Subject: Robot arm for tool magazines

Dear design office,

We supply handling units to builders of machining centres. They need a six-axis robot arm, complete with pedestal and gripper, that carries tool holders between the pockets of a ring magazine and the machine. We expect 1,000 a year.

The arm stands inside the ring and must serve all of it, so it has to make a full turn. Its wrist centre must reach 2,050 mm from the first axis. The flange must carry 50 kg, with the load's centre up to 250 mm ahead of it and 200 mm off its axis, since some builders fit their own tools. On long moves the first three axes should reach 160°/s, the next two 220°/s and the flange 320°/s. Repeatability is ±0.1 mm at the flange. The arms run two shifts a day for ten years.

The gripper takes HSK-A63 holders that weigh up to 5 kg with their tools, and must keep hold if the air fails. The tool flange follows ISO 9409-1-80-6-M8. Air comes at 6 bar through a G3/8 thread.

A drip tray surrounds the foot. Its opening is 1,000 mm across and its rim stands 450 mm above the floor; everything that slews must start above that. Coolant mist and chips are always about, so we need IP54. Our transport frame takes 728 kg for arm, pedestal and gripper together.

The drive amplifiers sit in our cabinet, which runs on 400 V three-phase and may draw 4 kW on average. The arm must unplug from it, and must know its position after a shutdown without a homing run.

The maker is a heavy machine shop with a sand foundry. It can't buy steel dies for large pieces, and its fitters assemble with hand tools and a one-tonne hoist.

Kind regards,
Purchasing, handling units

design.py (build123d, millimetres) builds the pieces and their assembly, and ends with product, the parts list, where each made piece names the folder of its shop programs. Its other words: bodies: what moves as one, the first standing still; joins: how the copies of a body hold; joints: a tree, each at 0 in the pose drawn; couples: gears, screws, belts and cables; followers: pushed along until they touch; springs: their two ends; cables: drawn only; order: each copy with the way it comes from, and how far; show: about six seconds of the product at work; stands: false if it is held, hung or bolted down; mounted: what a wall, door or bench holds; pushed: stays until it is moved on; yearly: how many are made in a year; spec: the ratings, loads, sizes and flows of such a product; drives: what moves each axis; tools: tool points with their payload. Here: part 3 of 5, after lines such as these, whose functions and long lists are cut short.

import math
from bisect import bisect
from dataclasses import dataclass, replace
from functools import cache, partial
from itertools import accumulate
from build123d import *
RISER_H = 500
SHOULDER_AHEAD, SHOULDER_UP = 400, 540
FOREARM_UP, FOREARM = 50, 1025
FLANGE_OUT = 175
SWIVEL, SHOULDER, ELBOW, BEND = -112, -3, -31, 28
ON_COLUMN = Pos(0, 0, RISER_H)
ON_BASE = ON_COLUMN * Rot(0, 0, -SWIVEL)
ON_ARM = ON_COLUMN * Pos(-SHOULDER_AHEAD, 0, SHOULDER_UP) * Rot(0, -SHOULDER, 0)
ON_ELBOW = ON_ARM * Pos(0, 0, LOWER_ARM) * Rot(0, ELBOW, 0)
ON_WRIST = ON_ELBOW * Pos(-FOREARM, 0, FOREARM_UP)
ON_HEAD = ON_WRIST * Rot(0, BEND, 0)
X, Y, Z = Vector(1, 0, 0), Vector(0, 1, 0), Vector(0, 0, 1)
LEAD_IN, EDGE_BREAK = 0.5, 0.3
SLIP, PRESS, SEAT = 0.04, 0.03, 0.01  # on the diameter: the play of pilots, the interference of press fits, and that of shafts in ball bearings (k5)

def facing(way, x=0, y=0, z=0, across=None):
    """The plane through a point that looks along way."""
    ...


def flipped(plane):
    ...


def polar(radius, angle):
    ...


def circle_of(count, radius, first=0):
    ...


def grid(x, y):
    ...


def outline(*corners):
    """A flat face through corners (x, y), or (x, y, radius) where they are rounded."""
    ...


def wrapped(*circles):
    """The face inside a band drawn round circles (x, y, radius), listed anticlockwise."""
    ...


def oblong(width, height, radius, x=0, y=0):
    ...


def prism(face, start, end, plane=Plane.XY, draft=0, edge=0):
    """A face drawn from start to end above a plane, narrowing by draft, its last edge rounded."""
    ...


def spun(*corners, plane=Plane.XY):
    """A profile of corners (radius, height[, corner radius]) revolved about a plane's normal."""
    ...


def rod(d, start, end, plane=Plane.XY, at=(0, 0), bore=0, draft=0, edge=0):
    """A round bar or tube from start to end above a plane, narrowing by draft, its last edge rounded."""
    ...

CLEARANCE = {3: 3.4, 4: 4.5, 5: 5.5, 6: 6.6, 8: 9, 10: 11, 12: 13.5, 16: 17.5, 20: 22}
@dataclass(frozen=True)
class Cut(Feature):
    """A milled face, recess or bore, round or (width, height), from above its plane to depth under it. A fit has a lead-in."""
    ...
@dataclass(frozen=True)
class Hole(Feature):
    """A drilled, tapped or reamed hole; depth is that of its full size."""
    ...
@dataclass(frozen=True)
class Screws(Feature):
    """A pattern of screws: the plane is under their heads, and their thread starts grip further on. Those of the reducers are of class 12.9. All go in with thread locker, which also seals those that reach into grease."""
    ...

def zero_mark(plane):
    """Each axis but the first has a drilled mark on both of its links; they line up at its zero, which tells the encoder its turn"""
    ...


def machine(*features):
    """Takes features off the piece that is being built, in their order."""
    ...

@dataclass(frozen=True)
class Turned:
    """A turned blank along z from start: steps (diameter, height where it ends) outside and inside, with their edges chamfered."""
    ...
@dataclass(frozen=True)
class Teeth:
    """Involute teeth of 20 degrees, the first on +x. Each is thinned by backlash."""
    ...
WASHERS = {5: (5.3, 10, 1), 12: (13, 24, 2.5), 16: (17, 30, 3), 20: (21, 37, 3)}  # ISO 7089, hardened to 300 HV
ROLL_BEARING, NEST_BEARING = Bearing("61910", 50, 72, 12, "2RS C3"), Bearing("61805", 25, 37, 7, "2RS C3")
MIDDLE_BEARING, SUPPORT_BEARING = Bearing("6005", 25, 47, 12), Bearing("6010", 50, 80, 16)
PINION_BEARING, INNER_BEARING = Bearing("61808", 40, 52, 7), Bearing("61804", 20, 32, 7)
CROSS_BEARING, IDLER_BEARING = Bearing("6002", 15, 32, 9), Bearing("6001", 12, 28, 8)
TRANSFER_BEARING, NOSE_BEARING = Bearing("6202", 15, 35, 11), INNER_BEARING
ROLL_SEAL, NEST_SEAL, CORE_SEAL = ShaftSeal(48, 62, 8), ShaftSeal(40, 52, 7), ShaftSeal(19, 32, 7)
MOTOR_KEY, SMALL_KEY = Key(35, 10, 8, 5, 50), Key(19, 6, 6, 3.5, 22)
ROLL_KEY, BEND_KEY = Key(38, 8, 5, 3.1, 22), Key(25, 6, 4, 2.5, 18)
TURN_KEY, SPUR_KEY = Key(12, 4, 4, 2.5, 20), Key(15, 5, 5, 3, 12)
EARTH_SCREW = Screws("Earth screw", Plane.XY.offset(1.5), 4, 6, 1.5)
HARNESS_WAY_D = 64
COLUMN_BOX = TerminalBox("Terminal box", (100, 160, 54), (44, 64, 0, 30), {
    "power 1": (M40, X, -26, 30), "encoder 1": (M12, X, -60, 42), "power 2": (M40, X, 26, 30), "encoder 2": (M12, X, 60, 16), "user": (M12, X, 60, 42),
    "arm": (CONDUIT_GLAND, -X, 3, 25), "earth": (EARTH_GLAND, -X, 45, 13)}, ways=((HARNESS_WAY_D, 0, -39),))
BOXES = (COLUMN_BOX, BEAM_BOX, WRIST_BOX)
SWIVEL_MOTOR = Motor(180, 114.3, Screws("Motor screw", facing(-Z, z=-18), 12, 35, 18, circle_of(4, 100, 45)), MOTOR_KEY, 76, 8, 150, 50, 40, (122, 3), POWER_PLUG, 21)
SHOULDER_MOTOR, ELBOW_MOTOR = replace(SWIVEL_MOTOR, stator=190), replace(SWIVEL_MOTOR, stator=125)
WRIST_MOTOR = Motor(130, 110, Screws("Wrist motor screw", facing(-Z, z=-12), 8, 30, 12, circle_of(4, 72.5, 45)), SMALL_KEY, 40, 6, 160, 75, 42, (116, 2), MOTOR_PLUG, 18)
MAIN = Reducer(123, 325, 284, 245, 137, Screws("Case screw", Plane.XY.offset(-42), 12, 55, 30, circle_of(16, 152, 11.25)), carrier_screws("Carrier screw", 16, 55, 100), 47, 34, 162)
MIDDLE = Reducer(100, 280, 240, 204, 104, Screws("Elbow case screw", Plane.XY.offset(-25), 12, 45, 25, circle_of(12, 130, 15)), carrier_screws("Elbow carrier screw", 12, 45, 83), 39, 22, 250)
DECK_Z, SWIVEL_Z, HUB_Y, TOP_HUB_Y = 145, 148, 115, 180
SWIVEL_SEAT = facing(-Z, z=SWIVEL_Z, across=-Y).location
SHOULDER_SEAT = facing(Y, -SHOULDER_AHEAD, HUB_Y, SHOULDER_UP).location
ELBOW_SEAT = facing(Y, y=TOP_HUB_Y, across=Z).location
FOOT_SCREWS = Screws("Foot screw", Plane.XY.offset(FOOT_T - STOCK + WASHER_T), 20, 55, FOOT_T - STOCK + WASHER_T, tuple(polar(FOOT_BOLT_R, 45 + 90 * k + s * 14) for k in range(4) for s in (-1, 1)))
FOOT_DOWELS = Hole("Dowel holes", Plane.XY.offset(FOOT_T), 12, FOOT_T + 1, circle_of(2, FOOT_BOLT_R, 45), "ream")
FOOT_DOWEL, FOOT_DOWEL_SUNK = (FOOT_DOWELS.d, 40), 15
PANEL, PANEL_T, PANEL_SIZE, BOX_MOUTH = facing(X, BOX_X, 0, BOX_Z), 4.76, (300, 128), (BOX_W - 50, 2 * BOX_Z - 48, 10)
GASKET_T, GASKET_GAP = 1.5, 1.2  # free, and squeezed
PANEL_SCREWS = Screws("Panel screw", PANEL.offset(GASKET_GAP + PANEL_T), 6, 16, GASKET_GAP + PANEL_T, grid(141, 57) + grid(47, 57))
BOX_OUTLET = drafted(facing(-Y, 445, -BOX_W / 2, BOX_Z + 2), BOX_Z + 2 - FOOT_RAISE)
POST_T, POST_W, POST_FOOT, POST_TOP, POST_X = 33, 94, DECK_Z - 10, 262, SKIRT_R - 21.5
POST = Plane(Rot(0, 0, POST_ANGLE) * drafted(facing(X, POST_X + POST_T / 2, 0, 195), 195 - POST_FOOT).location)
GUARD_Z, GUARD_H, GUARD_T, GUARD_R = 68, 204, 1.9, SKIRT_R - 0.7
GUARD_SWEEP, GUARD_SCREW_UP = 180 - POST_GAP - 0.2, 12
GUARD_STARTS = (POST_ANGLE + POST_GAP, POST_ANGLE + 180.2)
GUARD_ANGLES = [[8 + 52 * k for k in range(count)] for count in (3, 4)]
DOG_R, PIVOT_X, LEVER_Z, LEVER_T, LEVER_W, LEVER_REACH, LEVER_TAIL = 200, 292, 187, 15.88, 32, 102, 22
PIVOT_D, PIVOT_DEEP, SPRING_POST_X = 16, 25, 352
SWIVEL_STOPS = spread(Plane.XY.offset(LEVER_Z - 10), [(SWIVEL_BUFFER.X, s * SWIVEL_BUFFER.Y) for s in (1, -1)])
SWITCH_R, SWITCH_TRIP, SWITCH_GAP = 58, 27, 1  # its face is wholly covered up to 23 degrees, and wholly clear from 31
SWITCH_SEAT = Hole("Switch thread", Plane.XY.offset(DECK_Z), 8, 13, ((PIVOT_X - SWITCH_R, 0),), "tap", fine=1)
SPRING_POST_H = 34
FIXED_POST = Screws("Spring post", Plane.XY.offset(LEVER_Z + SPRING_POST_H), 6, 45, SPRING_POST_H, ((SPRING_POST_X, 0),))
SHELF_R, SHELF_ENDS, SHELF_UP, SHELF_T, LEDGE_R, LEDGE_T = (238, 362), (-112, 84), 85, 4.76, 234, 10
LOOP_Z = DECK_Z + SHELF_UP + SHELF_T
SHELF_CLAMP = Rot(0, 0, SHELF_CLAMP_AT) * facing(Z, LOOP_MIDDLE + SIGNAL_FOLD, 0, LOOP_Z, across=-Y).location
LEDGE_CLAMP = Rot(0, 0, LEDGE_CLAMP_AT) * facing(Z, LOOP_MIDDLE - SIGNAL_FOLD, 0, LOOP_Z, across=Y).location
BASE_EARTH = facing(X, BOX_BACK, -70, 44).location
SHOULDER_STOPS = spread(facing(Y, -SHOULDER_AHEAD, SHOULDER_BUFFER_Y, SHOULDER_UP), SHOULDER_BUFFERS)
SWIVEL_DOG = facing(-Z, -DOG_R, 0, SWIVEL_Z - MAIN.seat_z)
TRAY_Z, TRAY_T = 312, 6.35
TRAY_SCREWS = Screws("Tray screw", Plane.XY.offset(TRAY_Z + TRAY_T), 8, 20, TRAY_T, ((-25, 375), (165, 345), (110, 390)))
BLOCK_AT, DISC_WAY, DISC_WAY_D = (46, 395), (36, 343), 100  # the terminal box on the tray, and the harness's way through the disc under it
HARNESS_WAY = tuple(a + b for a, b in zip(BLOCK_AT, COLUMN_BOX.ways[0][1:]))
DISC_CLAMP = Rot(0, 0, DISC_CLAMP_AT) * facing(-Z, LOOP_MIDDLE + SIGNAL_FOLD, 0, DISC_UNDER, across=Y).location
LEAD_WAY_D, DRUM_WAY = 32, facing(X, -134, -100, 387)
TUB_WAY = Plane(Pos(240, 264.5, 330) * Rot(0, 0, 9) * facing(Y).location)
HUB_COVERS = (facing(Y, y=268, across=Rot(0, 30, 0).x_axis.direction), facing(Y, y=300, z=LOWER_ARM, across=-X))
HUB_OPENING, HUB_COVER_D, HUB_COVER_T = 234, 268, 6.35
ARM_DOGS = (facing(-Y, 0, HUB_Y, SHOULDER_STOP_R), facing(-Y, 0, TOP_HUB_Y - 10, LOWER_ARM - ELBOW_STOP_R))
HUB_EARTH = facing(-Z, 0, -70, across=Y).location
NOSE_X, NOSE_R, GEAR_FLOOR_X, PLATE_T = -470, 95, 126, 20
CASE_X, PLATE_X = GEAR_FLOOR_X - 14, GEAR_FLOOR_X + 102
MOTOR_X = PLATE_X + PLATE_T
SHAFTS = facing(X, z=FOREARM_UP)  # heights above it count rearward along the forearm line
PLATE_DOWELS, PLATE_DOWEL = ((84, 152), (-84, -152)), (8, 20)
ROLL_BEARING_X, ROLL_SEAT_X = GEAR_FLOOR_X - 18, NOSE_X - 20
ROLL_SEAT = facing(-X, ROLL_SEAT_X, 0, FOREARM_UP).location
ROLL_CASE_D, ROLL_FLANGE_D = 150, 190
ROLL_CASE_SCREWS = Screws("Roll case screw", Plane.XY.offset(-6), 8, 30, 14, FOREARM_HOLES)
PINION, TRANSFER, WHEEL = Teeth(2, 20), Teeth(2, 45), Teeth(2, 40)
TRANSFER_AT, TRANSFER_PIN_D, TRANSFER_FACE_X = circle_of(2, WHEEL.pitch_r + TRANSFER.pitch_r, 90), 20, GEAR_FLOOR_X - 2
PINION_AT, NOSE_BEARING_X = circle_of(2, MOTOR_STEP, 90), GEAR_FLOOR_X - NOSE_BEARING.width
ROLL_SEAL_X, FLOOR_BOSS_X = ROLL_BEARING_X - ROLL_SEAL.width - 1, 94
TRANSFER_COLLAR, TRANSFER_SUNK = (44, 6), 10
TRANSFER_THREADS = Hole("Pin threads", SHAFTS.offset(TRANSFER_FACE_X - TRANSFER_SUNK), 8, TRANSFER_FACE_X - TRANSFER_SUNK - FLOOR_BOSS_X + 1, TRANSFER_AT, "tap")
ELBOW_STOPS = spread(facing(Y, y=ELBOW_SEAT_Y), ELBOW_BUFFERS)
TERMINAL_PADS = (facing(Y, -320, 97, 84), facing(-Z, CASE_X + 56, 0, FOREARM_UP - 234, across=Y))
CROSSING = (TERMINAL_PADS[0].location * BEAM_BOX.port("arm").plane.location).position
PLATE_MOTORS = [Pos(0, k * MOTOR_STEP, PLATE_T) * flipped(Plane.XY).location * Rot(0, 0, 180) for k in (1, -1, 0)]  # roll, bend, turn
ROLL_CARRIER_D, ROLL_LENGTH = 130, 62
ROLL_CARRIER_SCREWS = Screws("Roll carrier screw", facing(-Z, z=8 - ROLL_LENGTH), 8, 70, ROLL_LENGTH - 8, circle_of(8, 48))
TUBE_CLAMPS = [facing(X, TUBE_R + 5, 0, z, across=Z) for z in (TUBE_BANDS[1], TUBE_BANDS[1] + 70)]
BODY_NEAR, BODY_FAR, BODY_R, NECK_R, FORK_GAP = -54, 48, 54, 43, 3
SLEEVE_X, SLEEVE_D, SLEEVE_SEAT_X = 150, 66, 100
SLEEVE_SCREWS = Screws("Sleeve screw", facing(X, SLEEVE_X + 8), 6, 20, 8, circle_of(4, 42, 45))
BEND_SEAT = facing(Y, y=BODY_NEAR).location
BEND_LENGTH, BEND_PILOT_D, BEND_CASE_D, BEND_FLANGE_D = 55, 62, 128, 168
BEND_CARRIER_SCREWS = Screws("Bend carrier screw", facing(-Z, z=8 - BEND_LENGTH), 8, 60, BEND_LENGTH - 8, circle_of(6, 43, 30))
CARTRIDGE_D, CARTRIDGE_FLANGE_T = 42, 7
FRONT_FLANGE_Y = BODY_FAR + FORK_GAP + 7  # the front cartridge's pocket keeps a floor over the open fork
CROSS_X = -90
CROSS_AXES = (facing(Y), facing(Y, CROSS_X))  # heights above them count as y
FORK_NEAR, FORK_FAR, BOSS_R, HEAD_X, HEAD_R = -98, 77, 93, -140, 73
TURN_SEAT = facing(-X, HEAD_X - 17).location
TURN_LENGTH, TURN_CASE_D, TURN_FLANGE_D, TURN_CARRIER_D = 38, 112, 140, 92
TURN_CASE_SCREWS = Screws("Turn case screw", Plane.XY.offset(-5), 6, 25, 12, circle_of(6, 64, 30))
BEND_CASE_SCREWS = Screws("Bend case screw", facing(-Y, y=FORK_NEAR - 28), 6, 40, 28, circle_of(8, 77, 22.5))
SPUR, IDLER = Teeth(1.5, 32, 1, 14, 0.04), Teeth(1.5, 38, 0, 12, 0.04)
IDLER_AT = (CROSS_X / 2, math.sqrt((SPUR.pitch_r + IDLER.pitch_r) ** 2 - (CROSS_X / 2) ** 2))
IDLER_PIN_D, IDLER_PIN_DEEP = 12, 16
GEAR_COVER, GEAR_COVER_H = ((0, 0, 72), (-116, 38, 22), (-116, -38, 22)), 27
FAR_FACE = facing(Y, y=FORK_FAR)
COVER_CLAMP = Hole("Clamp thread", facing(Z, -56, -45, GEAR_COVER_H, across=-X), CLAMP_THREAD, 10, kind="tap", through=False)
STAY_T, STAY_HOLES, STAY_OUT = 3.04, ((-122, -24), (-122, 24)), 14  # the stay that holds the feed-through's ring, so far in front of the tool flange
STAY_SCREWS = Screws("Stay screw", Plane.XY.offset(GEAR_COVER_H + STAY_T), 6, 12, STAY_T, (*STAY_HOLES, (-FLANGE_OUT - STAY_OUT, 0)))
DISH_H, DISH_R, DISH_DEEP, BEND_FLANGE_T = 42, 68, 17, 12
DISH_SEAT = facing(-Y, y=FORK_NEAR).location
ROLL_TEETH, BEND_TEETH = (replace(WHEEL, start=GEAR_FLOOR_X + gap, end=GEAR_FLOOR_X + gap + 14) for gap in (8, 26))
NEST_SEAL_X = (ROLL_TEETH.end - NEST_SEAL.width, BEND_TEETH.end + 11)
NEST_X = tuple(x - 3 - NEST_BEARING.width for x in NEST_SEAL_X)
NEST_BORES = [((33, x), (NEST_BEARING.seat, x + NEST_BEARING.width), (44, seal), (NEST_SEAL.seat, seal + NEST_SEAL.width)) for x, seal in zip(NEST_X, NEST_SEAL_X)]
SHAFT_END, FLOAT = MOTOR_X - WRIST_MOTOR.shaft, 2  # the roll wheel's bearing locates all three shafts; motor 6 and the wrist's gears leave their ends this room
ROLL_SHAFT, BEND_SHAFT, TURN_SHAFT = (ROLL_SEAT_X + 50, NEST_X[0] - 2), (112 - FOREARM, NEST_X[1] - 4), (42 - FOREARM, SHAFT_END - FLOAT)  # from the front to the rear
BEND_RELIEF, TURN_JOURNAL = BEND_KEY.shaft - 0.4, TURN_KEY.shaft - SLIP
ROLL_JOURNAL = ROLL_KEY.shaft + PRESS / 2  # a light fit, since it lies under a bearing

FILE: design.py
BEND_STEPS = ((MIDDLE_BEARING.journal, BEND_SHAFT[0] + 38), (BEND_RELIEF, ROLL_SEAT_X - MIDDLE_BEARING.width - 6), (MIDDLE_BEARING.journal, ROLL_SEAT_X + 6), (BEND_RELIEF, NEST_X[0] - 1), (NEST_BEARING.bore + SEAT, BEND_SHAFT[1]))
TURN_STEPS = ((TURN_JOURNAL, NEST_SEAL_X[1] + 3), (TURN_KEY.shaft + PRESS, TURN_SHAFT[1]))  # tight only beyond the coupling's bearing
# Oil-soaked bushes, bonded in the bend shaft on a mandrel, carry the turn shaft; between two of them it would whirl at 14000 rpm
GUIDE_X, GUIDE_BUSH = tuple(60 - 320 * k for k in range(4)), Turned(((18, 12),), ((TURN_KEY.shaft, 12),))
ROLL_WHEEL = Turned(((ROLL_SEAL.shaft, ROLL_BEARING_X), (ROLL_BEARING.bore + SEAT, ROLL_BEARING_X + ROLL_BEARING.width), (56, ROLL_TEETH.start), (WHEEL.tip_d, ROLL_TEETH.end)),
                    ((ROLL_KEY.shaft, ROLL_SHAFT[1]), *NEST_BORES[0]), ROLL_SEAL_X - 3)
BEND_WHEEL = Turned(((30.2, NEST_SEAL_X[0] - 1), (NEST_SEAL.shaft, BEND_TEETH.start), (WHEEL.tip_d, BEND_TEETH.end), (62, NEST_SEAL_X[1] + NEST_SEAL.width)),
                    ((BEND_KEY.shaft + SEAT - PRESS, BEND_SHAFT[1]), (20, BEND_TEETH.end), *NEST_BORES[1]), NEST_X[0] + NEST_BEARING.width)
COUPLING = Turned(((NEST_BEARING.bore + SEAT, NEST_X[1] + NEST_BEARING.width), (28.5, NEST_SEAL_X[1] - 1), (NEST_SEAL.shaft, NEST_SEAL_X[1] + 11), (34, MOTOR_X - 7)),
                  ((TURN_KEY.shaft, TURN_SHAFT[1]), (SMALL_KEY.shaft + SLIP, MOTOR_X - 7)), NEST_X[1])
PINION_SCREW, CHIP_ROOM = Screws("Pinion screw", facing(-Z, z=SHAFT_END - 30), 6, 45, 30), 3.5
TRANSFER_TEETH = replace(TRANSFER, end=ROLL_TEETH.end - ROLL_TEETH.start)
TRANSFER_GEAR = Turned(((TRANSFER.tip_d, TRANSFER_TEETH.end),), ((TRANSFER_BEARING.tight_seat, TRANSFER_BEARING.width), (30, TRANSFER_TEETH.end)))
# One screw clamps the bearing's inner ring, and through it the pin on its collar: 12 kN hold that down to 80 Nm, and the teeth tilt it by 45 Nm at most
TRANSFER_WASHER = (8.4, 21, 4)  # DIN 7349
TRANSFER_TOP = TRANSFER_BEARING.width + TRANSFER_WASHER[2]
TRANSFER_SCREWS = [Screws(f"{name} transfer screw", Plane.XY.offset(TRANSFER_TOP), TRANSFER_THREADS.d, length, mate.start + TRANSFER_TOP - TRANSFER_THREADS.plane.origin.X)
                   for name, mate, length in (("Roll", ROLL_TEETH, 50), ("Bend", BEND_TEETH, 70))]


def make_roll_wheel():
    with BuildPart() as wheel:
        add(ROLL_WHEEL.shape())
        add([*ROLL_TEETH.gaps(), ROLL_KEY.way(ROLL_WHEEL.start, ROLL_SHAFT[1] + 1)], mode=Mode.SUBTRACT)
    return wheel.part


def make_bend_wheel():
    with BuildPart() as wheel:
        add(BEND_WHEEL.shape())
        add([*BEND_TEETH.gaps(), BEND_KEY.way(BEND_WHEEL.start, BEND_TEETH.end)], mode=Mode.SUBTRACT)
    return wheel.part


def pinion_blank(mate):
    """A pinion's teeth and blank; its long hub reaches from the motor's shaft to its wheel, and its nose to the bearing that takes the teeth's force."""
    teeth = replace(PINION, start=mate.start - 1, end=mate.end + 1)
    return teeth, Turned(((NOSE_BEARING.bore + SEAT, GEAR_FLOOR_X), (23, teeth.start), (teeth.tip_d, teeth.end), (34, MOTOR_X - 7)),
                         ((12, PINION_SCREW.plane.origin.Z), (CLEARANCE[6], SHAFT_END), (SMALL_KEY.shaft, MOTOR_X - 7)), NOSE_BEARING_X)


def make_pinion(mate):
    teeth, blank = pinion_blank(mate)
    with BuildPart() as pinion:
        add(blank.shape())
        add([*teeth.gaps(), SMALL_KEY.way(SHAFT_END + CHIP_ROOM, MOTOR_X)], mode=Mode.SUBTRACT)
    return pinion.part


def make_transfer_gear():
    with BuildPart() as gear:
        add(TRANSFER_GEAR.shape())
        add(TRANSFER_TEETH.gaps(), mode=Mode.SUBTRACT)
    return gear.part


def transfer_pin(mate):
    """An idler's pin; it reaches from the case's floor to the teeth of mate."""
    end = mate.start + TRANSFER_BEARING.width - 0.3
    return Turned(((TRANSFER_PIN_D + PRESS, TRANSFER_FACE_X), (TRANSFER_COLLAR[0], TRANSFER_FACE_X + TRANSFER_COLLAR[1]), (26, mate.start - 2), (20, mate.start), (TRANSFER_BEARING.journal, end)),
                  ((CLEARANCE[TRANSFER_THREADS.d], end),), TRANSFER_FACE_X - TRANSFER_SUNK + 1)


def make_transfer_pin(mate):
    with BuildPart() as pin:
        add(transfer_pin(mate).shape())
    return pin.part


def make_coupling():
    with BuildPart() as coupling:
        add(COUPLING.shape())
        add([TURN_KEY.way(COUPLING.start, TURN_SHAFT[1]), SMALL_KEY.way(TURN_SHAFT[1], MOTOR_X)], mode=Mode.SUBTRACT)
    return coupling.part


def shaft_blank(ends, stock, steps):
    """Its lead-ins are ground with its steps."""
    return Turned(steps, start=ends[0], edge=LEAD_IN if stock[1] else 0.3)


def make_shaft(ends, stock, steps, key, keys):
    with BuildPart() as shaft:
        add(shaft_blank(ends, stock, steps).shape())
        add([key.shape(middle) for middle in keys] + ([rod(stock[0] - 2 * stock[1], *ends)] if stock[1] else []), mode=Mode.SUBTRACT)
    return shaft.part


# ---------------------------------------------------------------- wrist gearing

# A shim under the flange of the sleeve and of each cartridge, and a pair that share 1 mm at the turn mitre's bearings, are chosen at assembly to set each mesh to 0.08.
# The gears then leave axis 5 a play of 0.8 minutes of arc, and axis 6 one of 1.1
BEND_MITRE, TURN_MITRE = Teeth(2, 28, backlash=0.04), Teeth(2, 18, backlash=0.04)
SHIM_T, CORE_SHIM = 0.46, (20, 25, 0.5)
PINION_X, INNER_X, CROSS_Y = (40, 140), (30, 62), (30, FORK_FAR - CROSS_BEARING.width)  # where the bearings begin
BEARING_SLEEVE = Turned(((SLEEVE_D - SLIP, SLEEVE_X + SHIM_T), (100, SLEEVE_X + SLEEVE_SCREWS.grip)),
                        ((PINION_BEARING.seat, PINION_X[0] + PINION_BEARING.width), (48, PINION_X[1]), (PINION_BEARING.seat, SLEEVE_X + SLEEVE_SCREWS.grip)), PINION_X[0])
SLEEVE_HOLES = SLEEVE_SCREWS.moved(facing(X).location.inverse()).clear()
SUPPORT_Y = FORK_FAR - SUPPORT_BEARING.width
CARTRIDGE_BORE = ((CROSS_BEARING.seat, CROSS_Y[0] + CROSS_BEARING.width), (28, CROSS_Y[1]), (CROSS_BEARING.seat, FORK_FAR))
CARTRIDGE = Turned(((CARTRIDGE_D - SLIP, BODY_FAR + SHIM_T), (78, BODY_FAR + CARTRIDGE_FLANGE_T), (55, SUPPORT_Y), (SUPPORT_BEARING.bore + SEAT, FORK_FAR)), CARTRIDGE_BORE, CROSS_Y[0])
FRONT_CARTRIDGE = Turned(((CARTRIDGE_D - SLIP, FRONT_FLANGE_Y + SHIM_T), (78, FRONT_FLANGE_Y + CARTRIDGE_FLANGE_T), (CARTRIDGE_D + 4, FORK_FAR)), CARTRIDGE_BORE, CROSS_Y[0])
SPUR_GEAR = Turned(((19.5, SPUR.start), (SPUR.tip_d, SPUR.end)), ((SPUR_KEY.shaft, SPUR.end),))
IDLER_GEAR = Turned(((IDLER.tip_d, IDLER.end),), ((IDLER_BEARING.tight_seat, IDLER_BEARING.width + 2), (24, IDLER.end)))
IDLER_UP = 1.5
IDLER_TOP = IDLER_UP + 2 + IDLER_BEARING.width
IDLER_PIN = Turned(((IDLER_PIN_D + PRESS, 0), (16, IDLER_UP + 2), (IDLER_BEARING.journal, IDLER_TOP - 0.3)), start=-IDLER_PIN_DEEP)
IDLER_WASHER = (5.3, 15, 1.2)  # DIN 9021; it clamps the bearing's inner ring
IDLER_SCREW = Screws("Idler screw", Plane.XY.offset(IDLER_TOP + IDLER_WASHER[2]), 5, 8, IDLER_WASHER[2] + 0.3)
WHEEL_Y = (15.3, 28)  # toe and back of a cross shaft's mitre wheel
PINION_CLIP_X, INNER_CLIP_X = PINION_X[1] + PINION_BEARING.width, INNER_X[1] + INNER_BEARING.width + CORE_SHIM[2]
CORE_SHIM_X = (INNER_X[0] - CORE_SHIM[2], INNER_CLIP_X - CORE_SHIM[2])
MITRE_SEAL_X, CORE_SEAL_X = SLEEVE_X + SLEEVE_SCREWS.grip, 84  # the backs of the two seals that close the mitres' room
CLIPS = {40: (37.5, 45, 1.75), 20: (19, 23.4, 1.2), 15: (14.3, 20, 1), 12: (11.5, 16, 1)}  # DIN 471: groove, outside, thickness


def clip_groove(shaft, start):
    return rod(shaft + 1, start, start + CLIPS[shaft][2], bore=CLIPS[shaft][0])


def make_bearing_sleeve():
    with BuildPart() as sleeve:
        add(BEARING_SLEEVE.shape())
        machine(SLEEVE_HOLES)
    return sleeve.part


def make_cartridge(blank, screws):
    with BuildPart() as cartridge:
        add(blank.shape())
        machine(screws.clear())
    return cartridge.part


def make_shim(blank, holes):
    """It lies under the whole flange of a blank."""
    (pilot, _), (flange, _), *_ = blank.outside
    with BuildPart() as shim:
        with BuildSketch():
            Circle(flange / 2)
            Circle(round(pilot) / 2 + 0.2, mode=Mode.SUBTRACT)
            with Locations(*holes.at):
                Circle(holes.d / 2, mode=Mode.SUBTRACT)
        extrude(amount=SHIM_T)
    return shim.part


def make_spur_gear():
    with BuildPart() as gear:
        add(SPUR_GEAR.shape())
        add([*SPUR.gaps(), SPUR_KEY.way(0, SPUR.end)], mode=Mode.SUBTRACT)
    return gear.part


def make_idler():
    with BuildPart() as gear:
        add(IDLER_GEAR.shape())
        add(IDLER.gaps(), mode=Mode.SUBTRACT)
    return gear.part


def make_idler_pin():
    with BuildPart() as pin:
        add(IDLER_PIN.shape())
        machine(IDLER_SCREW.tapped())
    return pin.part


def journals(bearing, starts, end):
    """Two k5 seats, with a relief between them."""
    return (bearing.bore + SEAT, starts[0] + bearing.width), (bearing.bore - 0.4, starts[1]), (bearing.bore + SEAT, end)


# The mitre gears come from the gear maker as lapped sets with their splined shafts and sleeves; the splines are drawn plain
def make_bend_mitre():
    end = MITRE_SEAL_X + 2
    with BuildPart() as gear:
        add(BEND_MITRE.mitre(9))
        add(Turned(((44, PINION_X[0]), *journals(PINION_BEARING, PINION_X, end)), start=29).shape())
        add([rod(INNER_BEARING.seat, 0, INNER_X[0] + INNER_BEARING.width), rod(29, 0, INNER_X[1]), rod(INNER_BEARING.seat, INNER_X[1], 100), spun((0, 100), (16.05, 100), (16.05, end - 2), (17.5, end), (0, end)), clip_groove(40, PINION_CLIP_X)], mode=Mode.SUBTRACT)
    return gear.part


def make_spline_sleeve():
    with BuildPart() as sleeve:
        add(Turned(((32, BEND_SHAFT[0] + 36),), ((20, BEND_SHAFT[0]), (MIDDLE_BEARING.journal - PRESS, BEND_SHAFT[0] + 36)), BEND_SHAFT[0] - 3).shape())
        add(BEND_KEY.way(BEND_SHAFT[0], BEND_SHAFT[0] + 40), mode=Mode.SUBTRACT)
    return sleeve.part

def make_turn_mitre():
    """Its shank ends in a funnel, which takes the turn shaft and its key before the spline sleeve meets the bend mitre."""
    end, r, mouth = TURN_SHAFT[0] + FOREARM - FLOAT, TURN_KEY.shaft / 2, 104
    with BuildPart() as gear:
        add(TURN_MITRE.mitre(7))
        add(Turned(((23, CORE_SHIM_X[0]), *journals(INNER_BEARING, INNER_X, 74), (19, mouth)), start=19).shape())
        add([spun((0, end), (r, end), (r, mouth - 8), (r + 2.5, mouth), (0, mouth)), TURN_KEY.way(end, mouth), clip_groove(20, INNER_CLIP_X),
             prism(outline((-2, mouth - 24), (2, mouth - 24), (5, mouth), (-5, mouth)), 0, TURN_KEY.reach, Plane.YZ)], mode=Mode.SUBTRACT)
    return gear.part


def make_cross_wheel():
    with BuildPart() as gear:
        add(TURN_MITRE.mitre(7))
        add(rod(22, 19, WHEEL_Y[1] - 0.03))
        add([rod(12.04, 0, 30), rod(18, 0, WHEEL_Y[0] + 0.03)], mode=Mode.SUBTRACT)
    return gear.part


def make_cross_shaft():
    with BuildPart() as shaft:
        add(Turned(((12, WHEEL_Y[1]), (19.5, CROSS_Y[0]), *journals(CROSS_BEARING, CROSS_Y, FORK_FAR + SPUR.end + 3)), start=WHEEL_Y[0] - 2.5).shape())
        add([SPUR_KEY.shape(FORK_FAR + SPUR.end / 2), clip_groove(15, FORK_FAR + SPUR.end), clip_groove(12, WHEEL_Y[0] - 1)], mode=Mode.SUBTRACT)
    return shaft.part


# The wrist's three reducers: the carrier's face on z = 0. Their bearings are drawn as a tongue and groove
def make_roll_case():
    with BuildPart() as case:
        add(Turned(((ROLL_CASE_D - SLIP, -20), (ROLL_FLANGE_D, -6)), ((ROLL_CARRIER_D + 0.1, -44), (120.06, -16), (ROLL_CARRIER_D + 0.1, -6)), -52).shape())
        machine(ROLL_CASE_SCREWS.clear())
    return case.part


def make_roll_carrier():
    with BuildPart() as carrier:
        add(Turned(((ROLL_CARRIER_D - SLIP, -44.03), (120, -15.97), (ROLL_CARRIER_D - SLIP, 0)), ((50.06, -40.03), (58, -29.97), (50.06, -19), (42, 0)), -ROLL_LENGTH).shape())
        machine(ROLL_CARRIER_SCREWS.sunk(9), ROLL_CARRIER_SCREWS.clear())
    return carrier.part


def make_roll_input():
    end = ROLL_SEAT_X - ROLL_SHAFT[0] + FLOAT
    with BuildPart() as sleeve:
        add(Turned(((50, -40), (57, -30), (50, -20)), ((ROLL_JOURNAL + SLIP, end), (30, -20)), end - 34).shape())
        add(ROLL_KEY.way(end - 35, end), mode=Mode.SUBTRACT)
    return sleeve.part


def make_bend_case():
    seat = FORK_NEAR - BODY_NEAR
    with BuildPart() as case:
        add(Turned(((BEND_FLANGE_D, seat), (BEND_CASE_D - SLIP, -FORK_GAP)), ((110.1, -46), (104.06, -12), (110.1, -FORK_GAP)), seat - BEND_FLANGE_T).shape())
        machine(BEND_CASE_SCREWS.moved(BEND_SEAT.inverse()).clear())
    return case.part


def make_bend_cap():
    seat = FORK_NEAR - BODY_NEAR - BEND_FLANGE_T
    return Turned(((118, seat),), ((0, seat - 2.5), (20.2, seat)), seat - 4).shape()


def make_bend_carrier():
    with BuildPart() as carrier:
        add(Turned(((110, -46.03), (104, -11.97), (110, 0), (BEND_PILOT_D - SLIP, 5)), ((20.06, -30.03), (41, -19.97), (30.06, 5)), -BEND_LENGTH).shape())
        machine(BEND_CARRIER_SCREWS.sunk(9), BEND_CARRIER_SCREWS.clear())
    return carrier.part


def make_bend_input():
    with BuildPart() as gear:
        add(BEND_MITRE.mitre(9))
        add(Turned(((30, 20 - BODY_NEAR), (40, 30 - BODY_NEAR), (20, BEND_LENGTH + 3 - BODY_NEAR)), start=29).shape())
    return gear.part


def make_turn_case():
    with BuildPart() as case:
        add(Turned(((TURN_CARRIER_D - 1, -24.5), (TURN_CASE_D - SLIP, -17), (TURN_FLANGE_D, -5)), ((80.1, -30), (74.06, -20), (TURN_CARRIER_D + 0.1, -5)), -TURN_LENGTH).shape())
        machine(TURN_CASE_SCREWS.clear())
    return case.part


def make_turn_carrier():
    with BuildPart() as carrier:
        add(Turned(((80, -30.03), (74, -19.97), (TURN_CARRIER_D - SLIP, 0)), ((18.06, -26.03), (31, -17.97), (18.06, 0)), -TURN_LENGTH).shape())
        machine(FLANGE_SCREWS.moved(TURN_SEAT.inverse() * TOOL_FACE).tapped(), replace(FLANGE_DOWEL, plane=Plane.XY, depth=PLATE_DOWEL[1] / 2, through=False))
    return carrier.part


def make_turn_input():
    face = CROSS_X - TURN_SEAT.position.X
    with BuildPart() as gear:
        add(TURN_MITRE.mitre(7))
        add(Turned(((22, WHEEL_Y[1]), (18, face - 26), (30, face - 18), (18, face - 4)), start=19).shape())
    return gear.part


# ---------------------------------------------------------------- tool flange and gripper: z = 0 is the flange's face

# Robot flange: pilots 100 h7 and 50 H7, six M8 on 80, dowels 6 H7 and 8 H7
TOOL_FACE = facing(-X, -FLANGE_OUT).location
FLANGE_D, FLANGE_RECESS, FLANGE_T, TOOL_R = 100, 50, FLANGE_OUT + TURN_SEAT.position.X, 40
TOOL_FLANGE = Turned(((FLANGE_D - SLIP / 2, 0),), ((TURN_CARRIER_D, -FLANGE_T), (20, -6), (FLANGE_RECESS, 0)), -FLANGE_T - 3)
FLANGE_SCREWS = Screws("Flange screw", Plane.XY.offset(-9), 8, 20, FLANGE_T - 9, tuple(polar(35, a) for a in (30, 150, 210, 330)))
TOOL_THREADS = Hole("Tool threads", Plane.XY, 8, FLANGE_T + 1, circle_of(6, TOOL_R), "tap")
FLANGE_DOWEL = Hole("Carrier dowel hole", Plane.XY.offset(-6), PLATE_DOWEL[0], FLANGE_T - 5, ((18, 0),), "ream")  # a diamond pin clocks it on the reducer, whose rim centres it
TOOL_DOWEL = Hole("Dowel hole", Plane.XY, PLATE_DOWEL[0], PLATE_DOWEL[1] / 2, ((0, TOOL_R),), "ream", False)
FLANGE_CUTS = [FLANGE_SCREWS.sunk(10), FLANGE_SCREWS.clear(), TOOL_THREADS, TOOL_DOWEL, Hole("Dowel hole", Plane.XY, 6, 10, ((0, -TOOL_R),), "ream", False), FLANGE_DOWEL]
FLANGE_MARK = zero_mark(facing(-Y, 0, -FLANGE_D / 2, 1 - FLANGE_T))
# A rotary feed-through takes air and signals across axis 6. It repeats the flange's face; its ring is stayed to the gear cover, and its bearing is drawn as a tongue and groove
FEED_L, FEED_RING_D, FEED_RING, FEED_PORTS, FEED_PORT_X = 40, 122, (2, 26), (-33, -54), 80
FEED_ROTOR = Turned(((FLANGE_RECESS - SLIP, 0), (FLANGE_D, 8), (FLANGE_D - 6, 20), (FLANGE_D, FEED_L)), ((20, FEED_L - 6), (FLANGE_RECESS, FEED_L)), -5)
FEED_THREAD = Hole("Stay thread", facing(X, FORK_FAR + GEAR_COVER_H, 0, STAY_OUT), STAY_SCREWS.d, 12, kind="tap", through=False)
ADAPTER_T = 16
ADAPTER = Turned(((FLANGE_RECESS - SLIP, 0), (FLANGE_D, ADAPTER_T)), ((20, ADAPTER_T),), -5)
ADAPTER_SCREWS = Screws("Adapter screw", Plane.XY.offset(7), 8, 60, 7 + FEED_L, tuple(polar(TOOL_R, a) for a in (60, 120, 240, 300)))
GRIPPER_SCREWS = Screws("Gripper screw", facing(-Z, z=7), 6, 20, ADAPTER_T - 7, grid(34, 12))
ADAPTER_CUTS = [ADAPTER_SCREWS.sunk(10), replace(ADAPTER_SCREWS, grip=7).clear(), GRIPPER_SCREWS.sunk(8), GRIPPER_SCREWS.clear(), replace(TOOL_DOWEL, plane=Plane.XY.offset(ADAPTER_T), depth=ADAPTER_T + 1, through=True)]
GRIPPER_TOP, RACK_Z, JAW_X, JAW_W, JAW_STROKE = 68, 36, 40, 36, 6
# HSK-A63 holder, DIN 69893: the fingers close on its flange of 63, with 1 mm of stroke to spare; their tongues stand in its groove, 55 across and 3.75 wide at the root
FINGER_T, TONGUE_T, HOLDER_D, TONGUE_D = 12.7, 3.7, 63, 56
HOLDER_AT = ((JAW_STROKE - 1 - JAW_X, 160),)
FINGER_SCREWS = Screws("Finger screw", Plane.XY.offset(FINGER_T), 6, 25, FINGER_T, ((-10, 80), (10, 94)))
FINGER_DOWELS = Hole("Dowel holes", Plane.XY.offset(FINGER_T), PLATE_DOWEL[0], FINGER_T + 1, ((10, 80), (-10, 94)), "ream")
FINGER = ((-18, 72, 3), (18, 72, 3), (26, 118, 30), (14, 178, 30), (-8, 196, 4), (-13, 187, 3), (-13, 165), (-22, 150), (-22, 126, 6), (-16, 114, 10), (-18, 104, 10))
TONGUE = Cut("Tongue", Plane.XY.offset(FINGER_T), TONGUE_D, FINGER_T + 0.5, HOLDER_AT, 1)
FINGER_CUTS = [*(Cut("Holder seat", face, HOLDER_D, (FINGER_T - TONGUE_T) / 2, above=1) for face in (facing(Z, *HOLDER_AT[0], FINGER_T), facing(-Z, *HOLDER_AT[0]))), FINGER_SCREWS.clear(), FINGER_DOWELS]


def make_tool_flange():
    with BuildPart() as flange:
        add(TOOL_FLANGE.shape())
        machine(*FLANGE_CUTS, FLANGE_MARK)
    return flange.part


def make_feed_through_rotor():
    with BuildPart() as rotor:
        add(FEED_ROTOR.shape())
        machine(ADAPTER_SCREWS.moved(Pos(0, 0, FEED_L)).clear(), replace(TOOL_DOWEL, plane=Plane.XY.offset(FEED_L), depth=PLATE_DOWEL[1] / 2, through=False),
                replace(TOOL_DOWEL, plane=facing(-Z, across=-X), depth=PLATE_DOWEL[1] / 2 + 1, through=False))
    return rotor.part


def make_feed_through_ring():
    low, high = FEED_RING
    with BuildPart() as ring:
        add(Turned(((FEED_RING_D, high),), ((FLANGE_D + 0.1, 8.03), (FLANGE_D - 5.94, 19.97), (FLANGE_D + 0.1, high)), low).shape())
        add(prism(outline((FEED_PORT_X, -62, 3), (FEED_PORT_X, -18, 3), (56, -18), (42, -40), (24, -52), (24, -62, 3)), low + 0.5, high - 0.5))
        add(rod(20, FLANGE_D / 2 + 4, FEED_THREAD.plane.origin.X, facing(X, z=STAY_OUT)))
        machine(FEED_THREAD)
    return ring.part


def make_torque_stay():
    with BuildPart() as stay:
        add(prism(wrapped(*((x, y, 9) for x, y in STAY_SCREWS.at)), 0, STAY_T))
        machine(STAY_SCREWS.moved(Pos(0, 0, -GEAR_COVER_H)).clear())
    return stay.part


def make_gripper_adapter():
    with BuildPart() as adapter:
        add(ADAPTER.shape())
        machine(*ADAPTER_CUTS)
    return adapter.part


def jaw_foot(length, play=0):
    return [prism(oblong(length, 32 + play, 0), GRIPPER_TOP - 20 - play / 2, GRIPPER_TOP - 10 + play / 2), prism(oblong(length, 22 + play, 0), GRIPPER_TOP - 11, GRIPPER_TOP + 2)]


def make_gripper_body():
    with BuildPart() as body:
        add(prism(oblong(140, 46, 5), ADAPTER_T, GRIPPER_TOP, edge=2))
        add(prism(oblong(36, 22, 3, 50, -33), ADAPTER_T + 14, GRIPPER_TOP - 6, edge=2))
        add([Pos(s * JAW_X) * foot for s in (-1, 1) for foot in jaw_foot(JAW_W + 2 * JAW_STROKE, 0.06)] + [prism(oblong(2 * (JAW_X + JAW_STROKE + 1), 20, 0), RACK_Z - 1, GRIPPER_TOP - 11)], mode=Mode.SUBTRACT)
        machine(GRIPPER_SCREWS.tapped())
    return body.part


FINGER_FACE = facing(-Y, y=FINGER_T / 2).location


def make_gripper_jaw():
    """The two jaws' racks are drawn plain and side by side, without the pinion between them"""
    with BuildPart() as jaw:
        add([*jaw_foot(JAW_W), prism(oblong(JAW_X + 8, 8, 0, -JAW_X / 2 - 4, 4.5), RACK_Z, GRIPPER_TOP - 12)])
        add(prism(oblong(JAW_W, 17, 1, 0, FINGER_T / 2 + 8.5), GRIPPER_TOP + 1, 102))
        machine(FINGER_SCREWS.moved(FINGER_FACE).tapped(18), replace(FINGER_DOWELS, plane=Plane(FINGER_FACE), depth=PLATE_DOWEL[1] / 2, through=False))
    return jaw.part


def make_finger():
    with BuildPart() as finger:
        add(prism(outline(*FINGER), 0, FINGER_T))
        machine(TONGUE, *FINGER_CUTS)
    return finger.part


# ---------------------------------------------------------------- swivel stop

FLAG = (polar(LEVER_W / 2 / math.sin(math.radians(SWITCH_TRIP)), 180 - SWITCH_TRIP), (*polar(SWITCH_R + 8, 180 - SWITCH_TRIP), 3), (-SWITCH_R - 8, LEVER_W / 2, 3))
LEVER_SIDE = ((LEVER_TAIL + 7, 7, 5), (0, 19, 20), (*FLAG[0], 20), *FLAG[1:], (-LEVER_REACH, LEVER_W / 2, 4))
LEVER = (*LEVER_SIDE, *((x, -y, radius) for x, y, radius in LEVER_SIDE[::-1]))
LEVER_POST = Screws("Lever post", Plane.XY.offset(SPRING_POST_H), 6, 30, SPRING_POST_H - LEVER_T, ((LEVER_TAIL - 2, 0),))
LEVER_BORE, LEVER_PLAY = 18, 1  # the lever lies on its boss; the play under the pivot's head takes the plate's tolerance
LEVER_HOLES = [Hole("Pivot hole", Plane.XY.offset(LEVER_T), LEVER_BORE, LEVER_T + 1, kind="ream"), LEVER_POST.tapped(LEVER_T + 1)]
PIVOT = Turned(((PIVOT_D + PRESS, 0), (LEVER_BORE - 0.06, LEVER_T + LEVER_PLAY), (26, LEVER_T + 4)), start=-PIVOT_DEEP)
SPRING_D, SPRING_WIRE, SPRING_Z = 10, 1.2, LEVER_Z + SPRING_POST_H - 7
SPRING_ENDS = (PIVOT_X + LEVER_POST.at[0][0] + LEVER_POST.d / 2, SPRING_POST_X - FIXED_POST.d / 2)  # its hooks go round the two posts


def make_stop_lever():
    with BuildPart() as lever:
        add(prism(outline(*LEVER), 0, LEVER_T))
        machine(*LEVER_HOLES)
    return lever.part


def make_stop_pivot():
    with BuildPart() as pivot:
        add(PIVOT.shape())
    return pivot.part


def make_stop_spring():
    return rod(SPRING_D, 0, SPRING_ENDS[1] - SPRING_ENDS[0], bore=SPRING_D - 2 * SPRING_WIRE)


def make_overrun_switch():
    with BuildPart() as switch:
        add(rod(SWITCH_SEAT.d, -20, LEVER_Z - DECK_Z - SWITCH_GAP))
        add(prism(outline(*circle_of(6, 7.5)), 0, 4))
    return switch.part


# ---------------------------------------------------------------- guard, panel and junction

GUARD_NOTCH = (-27.5 - GUARD_STARTS[0], DECK_Z + 1 - GUARD_Z)  # from this angle on, and this high, it clears the connector box


def make_guard(half):
    """A rolled strip from +x round anticlockwise."""
    with BuildPart() as guard:
        add(Solid.revolve(Plane.XZ * oblong(GUARD_T, GUARD_H, 0, GUARD_R + GUARD_T / 2, GUARD_H / 2), GUARD_SWEEP, Axis.Z))
        if half == 0:
            add(Rot(0, 0, GUARD_NOTCH[0]) * Solid.revolve(Plane.XZ * oblong(20, GUARD_NOTCH[1], 0, GUARD_R, GUARD_NOTCH[1] / 2), 90, Axis.Z), mode=Mode.SUBTRACT)
        add([Rot(0, 0, a) * rod(CLEARANCE[6], GUARD_R - 2, GUARD_R + 4, facing(X, z=GUARD_SCREW_UP)) for a in GUARD_ANGLES[half]], mode=Mode.SUBTRACT)
    return guard.part


CONNECTOR_FLANGE = 5


@dataclass(frozen=True)
class Connector:
    """A heavy-duty bulkhead housing, lying along x, with its contacts (diameter, columns, rows) from -x on."""
    window: float
    pitch: float
    contacts: tuple

    @property
    def screws(self):
        return Screws("Connector screw", Plane.XY.offset(CONNECTOR_FLANGE), 4, 10, CONNECTOR_FLANGE, grid(self.pitch / 2, 16))

    def shape(self):
        columns = [(d, rows) for d, count, rows in self.contacts for _ in range(count)]
        step = (self.window - 8) / len(columns)
        with BuildPart() as connector:
            add([prism(oblong(self.pitch + 10, 43, 4), 0, CONNECTOR_FLANGE), prism(oblong(self.pitch - 10, 43, 7), 0, 28, edge=1.5), prism(oblong(self.window - 2, 33, 2), -18, 0)])
            add(prism(oblong(self.window - 2, 34, 3), 12, 29), mode=Mode.SUBTRACT)
            add([rod(d, 12, 24, at=((k - (len(columns) - 1) / 2) * step, (n - (rows - 1) / 2) * 30 / rows)) for k, (d, rows) in enumerate(columns) for n in range(rows)])
            add([rod(5, 18, 24, facing(s * Y, z=18)) for s in (-1, 1)])
            machine(self.screws.clear())
        return connector.part


# Size 24B: cut-out 35 x 112, M4 on 32 x 130. Size 6B: cut-out 35 x 49, M4 on 32 x 70
POWER_CONNECTOR, SIGNAL_CONNECTOR = Connector(112, 130, ((6, 3, 2), (4, 1, 3), (2.5, 4, 4))), Connector(49, 70, ((1.6, 6, 4),))
POWER_AT, ENCODER_AT, USER_AT = (-60, 24), (-90, -24), (-5, -24)
CONNECTORS = ((POWER_CONNECTOR, POWER_AT), (SIGNAL_CONNECTOR, ENCODER_AT), (SIGNAL_CONNECTOR, USER_AT))
AIR_PORT, AIR_THREAD, AIR_MOUTH = (29, 24), 16, (16.662, 1.337)  # M16 x 1.5 through the panel; G3/8 for the shop's air line
PANEL_EARTH = facing(-Z, -47.5, -28, across=Y).location

# The battery and its board come out on a hatch of their own
HATCH_AT, HATCH_SIZE, HATCH_WINDOW = (93, 0), (90, 102, 6), (66, 80, 4)
HATCH_SCREWS = Screws("Hatch screw", Plane.XY.offset(GASKET_GAP + PANEL_T), 4, 10, GASKET_GAP + PANEL_T, grid(39, 45))
BOARD_AT, BOARD_SIZE, BOARD_T, SPACER_H, SPACER_STUD = (0, -18), (60, 40), 1.6, 10, 4
BOARD_HOLES, BOARD_PLUGS, PLUG_PITCH = grid(26, 16), ((-18, 7), (22, -7)), 2.5
BOARD_SCREWS = Screws("Board screw", Plane.XY.offset(BOARD_T), 3, 6, BOARD_T, BOARD_HOLES)
BATTERY_SCREWS, BATTERY_H = Screws("Battery screw", facing(-Z, 0, 22, -5.5), 4, 10, 5.5, ((22, 0), (-22, 0))), 55
PANEL_THREADS = [pattern.tapped(PANEL_T + 1) for pattern in (*(kind.screws.moved(Pos(*at, PANEL_T)) for kind, at in CONNECTORS), HATCH_SCREWS.moved(Pos(*HATCH_AT, PANEL_T)), EARTH_SCREW.moved(PANEL_EARTH))]
HATCH_HOLES = [HATCH_SCREWS.moved(Pos(0, 0, -GASKET_GAP)).clear(), BATTERY_SCREWS.tapped(PANEL_T + 1), Hole("Spacer threads", facing(-Z, *BOARD_AT), 3, PANEL_T + 1, BOARD_HOLES, "tap")]
PANEL_HOLES = PANEL_SCREWS.moved(PANEL.location.inverse()).clear()


def panel_blank():
    with BuildPart() as panel:
        add(prism(oblong(*PANEL_SIZE, 6), 0, PANEL_T))
        add([prism(oblong(kind.window, 35, 2, *at), 0, PANEL_T) for kind, at in CONNECTORS] + [rod(AIR_THREAD + 0.5, 0, PANEL_T, at=AIR_PORT), prism(oblong(*HATCH_WINDOW, *HATCH_AT), 0, PANEL_T)], mode=Mode.SUBTRACT)
        machine(PANEL_HOLES)
    return panel.part


def make_connector_panel():
    with BuildPart() as panel:
        add(panel_blank())
        machine(*PANEL_THREADS)
    return panel.part


def make_battery_hatch():
    with BuildPart() as hatch:
        add(prism(oblong(*HATCH_SIZE), 0, PANEL_T))
        machine(*HATCH_HOLES)
    return hatch.part


def gasket(outside, window, holes):
    with BuildPart() as rubber:
        add(prism(oblong(*outside), 0, GASKET_T))
        add(prism(oblong(*window), 0, GASKET_T), mode=Mode.SUBTRACT)
        machine(holes)
    return rubber.part


def make_panel_gasket():
    return gasket((*PANEL_SIZE, 6), BOX_MOUTH, PANEL_HOLES)


def make_hatch_gasket():
    return gasket(HATCH_SIZE, HATCH_WINDOW, HATCH_SCREWS.clear())


def make_air_port():
    with BuildPart() as port:
        add([prism(outline(*circle_of(6, 14)), 0, 16), rod(AIR_THREAD, -18, 0)])
        add([rod(AIR_MOUTH[0], 4, 16), rod(8, -18, 4)], mode=Mode.SUBTRACT)
    return port.part


def make_battery_board():
    with BuildPart() as board:
        add(prism(oblong(*BOARD_SIZE, 0), 0, BOARD_T))
        add([rod(3.2, 0, BOARD_T, at=p) for p in BOARD_HOLES], mode=Mode.SUBTRACT)
    return board.part


def make_spacer():
    with BuildPart() as spacer:
        add([prism(outline(*circle_of(6, 3.1)), 0, SPACER_H), rod(3, -SPACER_STUD, 0)])
        add(rod(3, 3, SPACER_H), mode=Mode.SUBTRACT)
    return spacer.part


def make_battery():
    with BuildPart() as battery:
        add([prism(oblong(54, 20, 4), 0, BATTERY_SCREWS.grip), prism(oblong(30, 32, 7), 0, BATTERY_H, edge=3)])
        machine(Hole("Lugs", Plane.XY.offset(BATTERY_SCREWS.grip), CLEARANCE[4], 6, BATTERY_SCREWS.at))
    return battery.part


# The junction on the column's far side: tray and cover lie on z = 0, in the column's x and y
JUNCTION_AT, JUNCTION_SIZE, JUNCTION_H, JUNCTION_T, JUNCTION_RIM = (110, 398), (380, 196), 92, 3, 16
TRAY_BACK, TRAY_FLANGE, TRAY_UP, TRAY_BEND_R = 522, (10, 240), 165, 6.5
JUNCTION_WASHER = WASHERS[5]
JUNCTION_SCREWS = Screws("Junction screw", Plane.XY.offset(TRAY_T + JUNCTION_T + JUNCTION_WASHER[2]), 5, 10, JUNCTION_T + JUNCTION_WASHER[2],
                         tuple((JUNCTION_AT[0] + x, JUNCTION_AT[1] + y) for x, y in ((162, 83), (-162, 83), (80, -106), (-80, -106))))
TRAY_EARTH = Pos(-60, 440, TRAY_T)
USER_BOX, USER_PLUG = facing(-Y, 125, TRAY_BACK, 130), 190
USER_LEAD_D, LEAD_CLIP = 8, Pos(276, JUNCTION_AT[1], TRAY_T)  # it grips the user lead where that leaves the cover
CLIP_SCREW = Screws("Clip screw", Plane.XY.offset(2), 4, 8, 2, ((0, -10),))
BLOCK_SCREWS = COLUMN_BOX.screws.moved(Pos(*BLOCK_AT, TRAY_T))
USER_BOX_SCREWS = Screws("User box screw", facing(Y, z=USER_BOX.origin.Z, x=USER_BOX.origin.X, y=TRAY_BACK + TRAY_T), 6, 16, TRAY_T, ((-80, 0), (80, 0)))
TRAY_OUTLINE = ((-106, 283, 105), (326, 283, 105), (326, 500, 80), (TRAY_FLANGE[1], TRAY_BACK - 10), (TRAY_FLANGE[1], TRAY_BACK - TRAY_BEND_R), (TRAY_FLANGE[0], TRAY_BACK - TRAY_BEND_R), (TRAY_FLANGE[0], TRAY_BACK - 10), (-106, 500, 80))
TRAY_THREADS = [pattern.tapped(TRAY_T + 1) for pattern in (JUNCTION_SCREWS, BLOCK_SCREWS, EARTH_SCREW.moved(TRAY_EARTH), CLIP_SCREW.moved(LEAD_CLIP))]
RIM_X, RIM_Y = (side / 2 + JUNCTION_RIM for side in JUNCTION_SIZE)
JUNCTION_HOLES = [  # the ways are open below, so the cover lifts off the cables
    JUNCTION_SCREWS.moved(Pos(0, 0, -TRAY_T)).clear(), Hole("Conduit way", facing(-X, JUNCTION_AT[0] - RIM_X, JUNCTION_AT[1], 18), 52, 40),
    Hole("Lead way", facing(-Y, TUB_WAY.origin.X - 6, JUNCTION_AT[1] - RIM_Y, 16), 50, 50), Hole("User lead way", facing(X, JUNCTION_AT[0] + RIM_X, JUNCTION_AT[1], 4), 14, 28)]


def make_junction_tray():
    width, middle = TRAY_FLANGE[1] - TRAY_FLANGE[0], sum(TRAY_FLANGE) / 2
    root = TRAY_BEND_R + TRAY_T
    with BuildPart() as tray:
        add(prism(outline(*TRAY_OUTLINE), 0, TRAY_T))
        add(Solid.revolve(Pos(middle, TRAY_BACK - TRAY_BEND_R) * Plane.XZ.location * oblong(width, TRAY_T, 0, 0, TRAY_T / 2), 90, Axis((0, TRAY_BACK - TRAY_BEND_R, root), X)))
        add(prism(outline((TRAY_FLANGE[0], root), (TRAY_FLANGE[1], root), (TRAY_FLANGE[1], TRAY_UP, 10), (TRAY_FLANGE[0], TRAY_UP, 10)), -TRAY_BACK - TRAY_T, -TRAY_BACK, Plane.XZ))
        add(rod(HARNESS_WAY_D, 0, TRAY_T, at=HARNESS_WAY), mode=Mode.SUBTRACT)
        machine(TRAY_SCREWS.moved(Pos(0, 0, -TRAY_Z)).clear(), USER_BOX_SCREWS.clear(), *TRAY_THREADS)
    return tray.part


def junction_dome(inset):
    length, width = JUNCTION_SIZE
    return prism(oblong(length - 2 * inset, width - 2 * inset, 92 - inset, *JUNCTION_AT), 0, JUNCTION_H - inset, draft=8, edge=48 - inset)


def junction_rim():
    return oblong(2 * RIM_X, 2 * RIM_Y, 92 + JUNCTION_RIM, *JUNCTION_AT)


def make_junction_cover():
    with BuildPart() as cover:
        add([junction_dome(0), prism(junction_rim(), 0, JUNCTION_T)])
        add(junction_dome(JUNCTION_T), mode=Mode.SUBTRACT)
        machine(*JUNCTION_HOLES)
    return cover.part


def make_cable_clamp():
    """A P-clip; the lead runs along x."""
    axis = facing(X, z=USER_LEAD_D / 2 + 1)
    with BuildPart() as clip:
        add([rod(USER_LEAD_D + 1.8, -5, 5, axis), prism(oblong(10, 15, 0, 0, -7.5), 0, CLIP_SCREW.grip)])
        add(rod(USER_LEAD_D, -5, 5, axis), mode=Mode.SUBTRACT)
        machine(CLIP_SCREW.clear())
    return clip.part


def make_user_box():
    with BuildPart() as box:
        add([prism(oblong(220, 62, 8), 0, 48), prism(oblong(214, 56, 7), 48, 62, edge=4), rod(30, 110, USER_PLUG, facing(X, z=28), edge=4), rod(38, 130, USER_PLUG - 16, facing(X, z=28), edge=2)])
        machine(USER_BOX_SCREWS.moved(USER_BOX.location.inverse()).tapped())
    return box.part


# ---------------------------------------------------------------- riser

RISER_TOP_T, RISER_FOOT_T, RISER_R, RISER_WALL, GUSSET_T = 25, 19.05, 325, 6.35, 12.7
RISER_TOP, RISER_FOOT = (880, 580), (880, 580)  # outside and inside
SHELL_H = RISER_H - RISER_TOP_T - RISER_FOOT_T
RISER_TOP_HOLES = [FOOT_SCREWS.moved(Pos(0, 0, RISER_TOP_T)).tapped(RISER_TOP_T + 1), replace(FOOT_DOWELS, plane=Plane.XY.offset(RISER_TOP_T), depth=FOOT_DOWEL_SUNK, through=False, unreamed=0)]
ANCHORS = Hole("Anchor holes", Plane.XY.offset(RISER_FOOT_T), 24, RISER_FOOT_T + 1, circle_of(8, 395, 22.5), sink=25)
GUSSET = ((0, 15), (15, 0), (100, 0), (100, 25), (45, SHELL_H - 25), (45, SHELL_H), (15, SHELL_H), (0, SHELL_H - 15))


def riser_ring(sizes, thickness):
    """A ring of plate, its cut edges broken."""
    return Turned(*(((d, thickness),) for d in sizes), edge=EDGE_BREAK)


def make_riser_top():
    with BuildPart() as top:
        add(riser_ring(RISER_TOP, RISER_TOP_T).shape())
        machine(*RISER_TOP_HOLES)
    return top.part


def make_riser_foot():
    with BuildPart() as foot:
        add(riser_ring(RISER_FOOT, RISER_FOOT_T).shape())
        machine(ANCHORS)
    return foot.part


def make_riser_shell():
    with BuildPart() as shell:
        add(rod(2 * RISER_R, 0, SHELL_H, bore=2 * (RISER_R - RISER_WALL)))
    return shell.part


def make_gusset():
    with BuildPart() as gusset:
        add(prism(outline(*GUSSET), 0, GUSSET_T))
    return gusset.part


# ---------------------------------------------------------------- places

ON_RISER = Rot(0, 0, -SWIVEL)
ON_PANEL = ON_BASE * PANEL.offset(GASKET_GAP).location
ON_WINDOW = ON_PANEL * Pos(*HATCH_AT, PANEL_T)
ON_HATCH = ON_WINDOW * Pos(0, 0, GASKET_GAP)
ON_BOARD = ON_HATCH * Pos(*BOARD_AT, -SPACER_H) * Rot(180, 0, 0)
ON_BATTERY = ON_HATCH * BATTERY_SCREWS.plane.offset(-BATTERY_SCREWS.grip).location
ON_TRAY = ON_COLUMN * Pos(0, 0, TRAY_Z)
ON_LEVER = ON_BASE * Pos(PIVOT_X, 0, LEVER_Z)
ON_SHELF = ON_BASE * Pos(0, 0, LOOP_Z - SHELF_T)
LOOP_CLAMPS = (ON_BASE * SHELF_CLAMP, ON_COLUMN * LEDGE_CLAMP, ON_COLUMN * DISC_CLAMP)
REDUCERS = (ON_COLUMN * SWIVEL_SEAT, ON_COLUMN * SHOULDER_SEAT, ON_ELBOW * ELBOW_SEAT)
MAIN_MOTORS = [place * reducer.motor for place, reducer in zip(REDUCERS, (MAIN, MAIN, MIDDLE))]
ON_SHAFTS = ON_ELBOW * SHAFTS.location
ON_PLATE = ON_SHAFTS * Pos(0, 0, PLATE_X)
WRIST_MOTORS = [ON_PLATE * place for place in PLATE_MOTORS]
ON_FOREARM, ON_BEND, ON_TURN = ON_ELBOW * ROLL_SEAT, ON_WRIST * BEND_SEAT, ON_HEAD * TURN_SEAT
ON_NECK = ON_WRIST * facing(X).location
ON_CARTRIDGES = (ON_WRIST * CROSS_AXES[0].location, ON_HEAD * CROSS_AXES[1].location)
ON_FAR, ON_DISH, ON_TOOL = ON_HEAD * FAR_FACE.location, ON_HEAD * DISH_SEAT, ON_HEAD * TOOL_FACE
ON_IDLER = ON_FAR * Pos(*IDLER_AT)
ON_GRIPPER = ON_TOOL * Pos(0, 0, FEED_L)
TERMINALS = [ON_TRAY * Pos(*BLOCK_AT, TRAY_T), *(ON_ELBOW * pad.location for pad in TERMINAL_PADS)]
PORTS = [(k, name, entry, place * box.port(name).plane.location) for k, (box, place) in enumerate(zip(BOXES, TERMINALS), 1) for name, (entry, *_) in box.ports.items()]
SOCKETS = [SWIVEL_MOTOR.plugs(MAIN_MOTORS[0], 180), SHOULDER_MOTOR.plugs(MAIN_MOTORS[1], 0), ELBOW_MOTOR.plugs(MAIN_MOTORS[2], 0), *(WRIST_MOTOR.plugs(m, 135) for m in WRIST_MOTORS)]
POWER_PLUGS, PLUGS = [power for power, _ in SOCKETS[:3]], [*(encoder for _, encoder in SOCKETS[:3]), *(place for pair in SOCKETS[3:] for place in pair)]
CLAMPS = [*(ON_FOREARM * p.location for p in TUBE_CLAMPS), ON_FAR * COVER_CLAMP.plane.location]
FITTINGS = [ON_BASE * BOX_OUTLET.location, ON_BASE * POST.location, *(ON_ARM * face.location * Pos(0, 0, HUB_COVER_T) for face in HUB_COVERS)]

SWIVELS = [link * facing(Y, x, face.origin.Y + HUB_COVER_T, z, across=Rot(0, angle, 0).x_axis.direction).location
           for link, x, z, face, angle in zip((ON_COLUMN, ON_ELBOW), (-SHOULDER_AHEAD, 0), (SHOULDER_UP, 0), HUB_COVERS, (42, -math.degrees(math.atan2(CROSSING.Z, CROSSING.X))))]
STOPS = [link * stop.location for link, stops in ((ON_BASE, SWIVEL_STOPS), (ON_COLUMN, SHOULDER_STOPS), (ON_ELBOW, ELBOW_STOPS)) for stop in stops]
DOGS = [ON_COLUMN * SWIVEL_DOG.location, *(ON_ARM * dog.location for dog in ARM_DOGS), *STOPS]
EARTHS = [ON_PANEL * PANEL_EARTH, ON_TRAY * TRAY_EARTH, *(ON_ARM * face.location * HUB_EARTH for face in HUB_COVERS), ON_BASE * BASE_EARTH]
ON_POST_GROMMET = FITTINGS[1] * flipped(Plane.XY.offset(-POST_T + 1)).location
ON_LEAD_WAYS = [ON_COLUMN * wall.location for wall in (TUB_WAY, DRUM_WAY)]
ON_JAWS = [ON_GRIPPER * Rot(0, 0, a) * Pos(JAW_X) for a in (0, 180)]
ON_FINGERS = [place * FINGER_FACE for place in ON_JAWS]
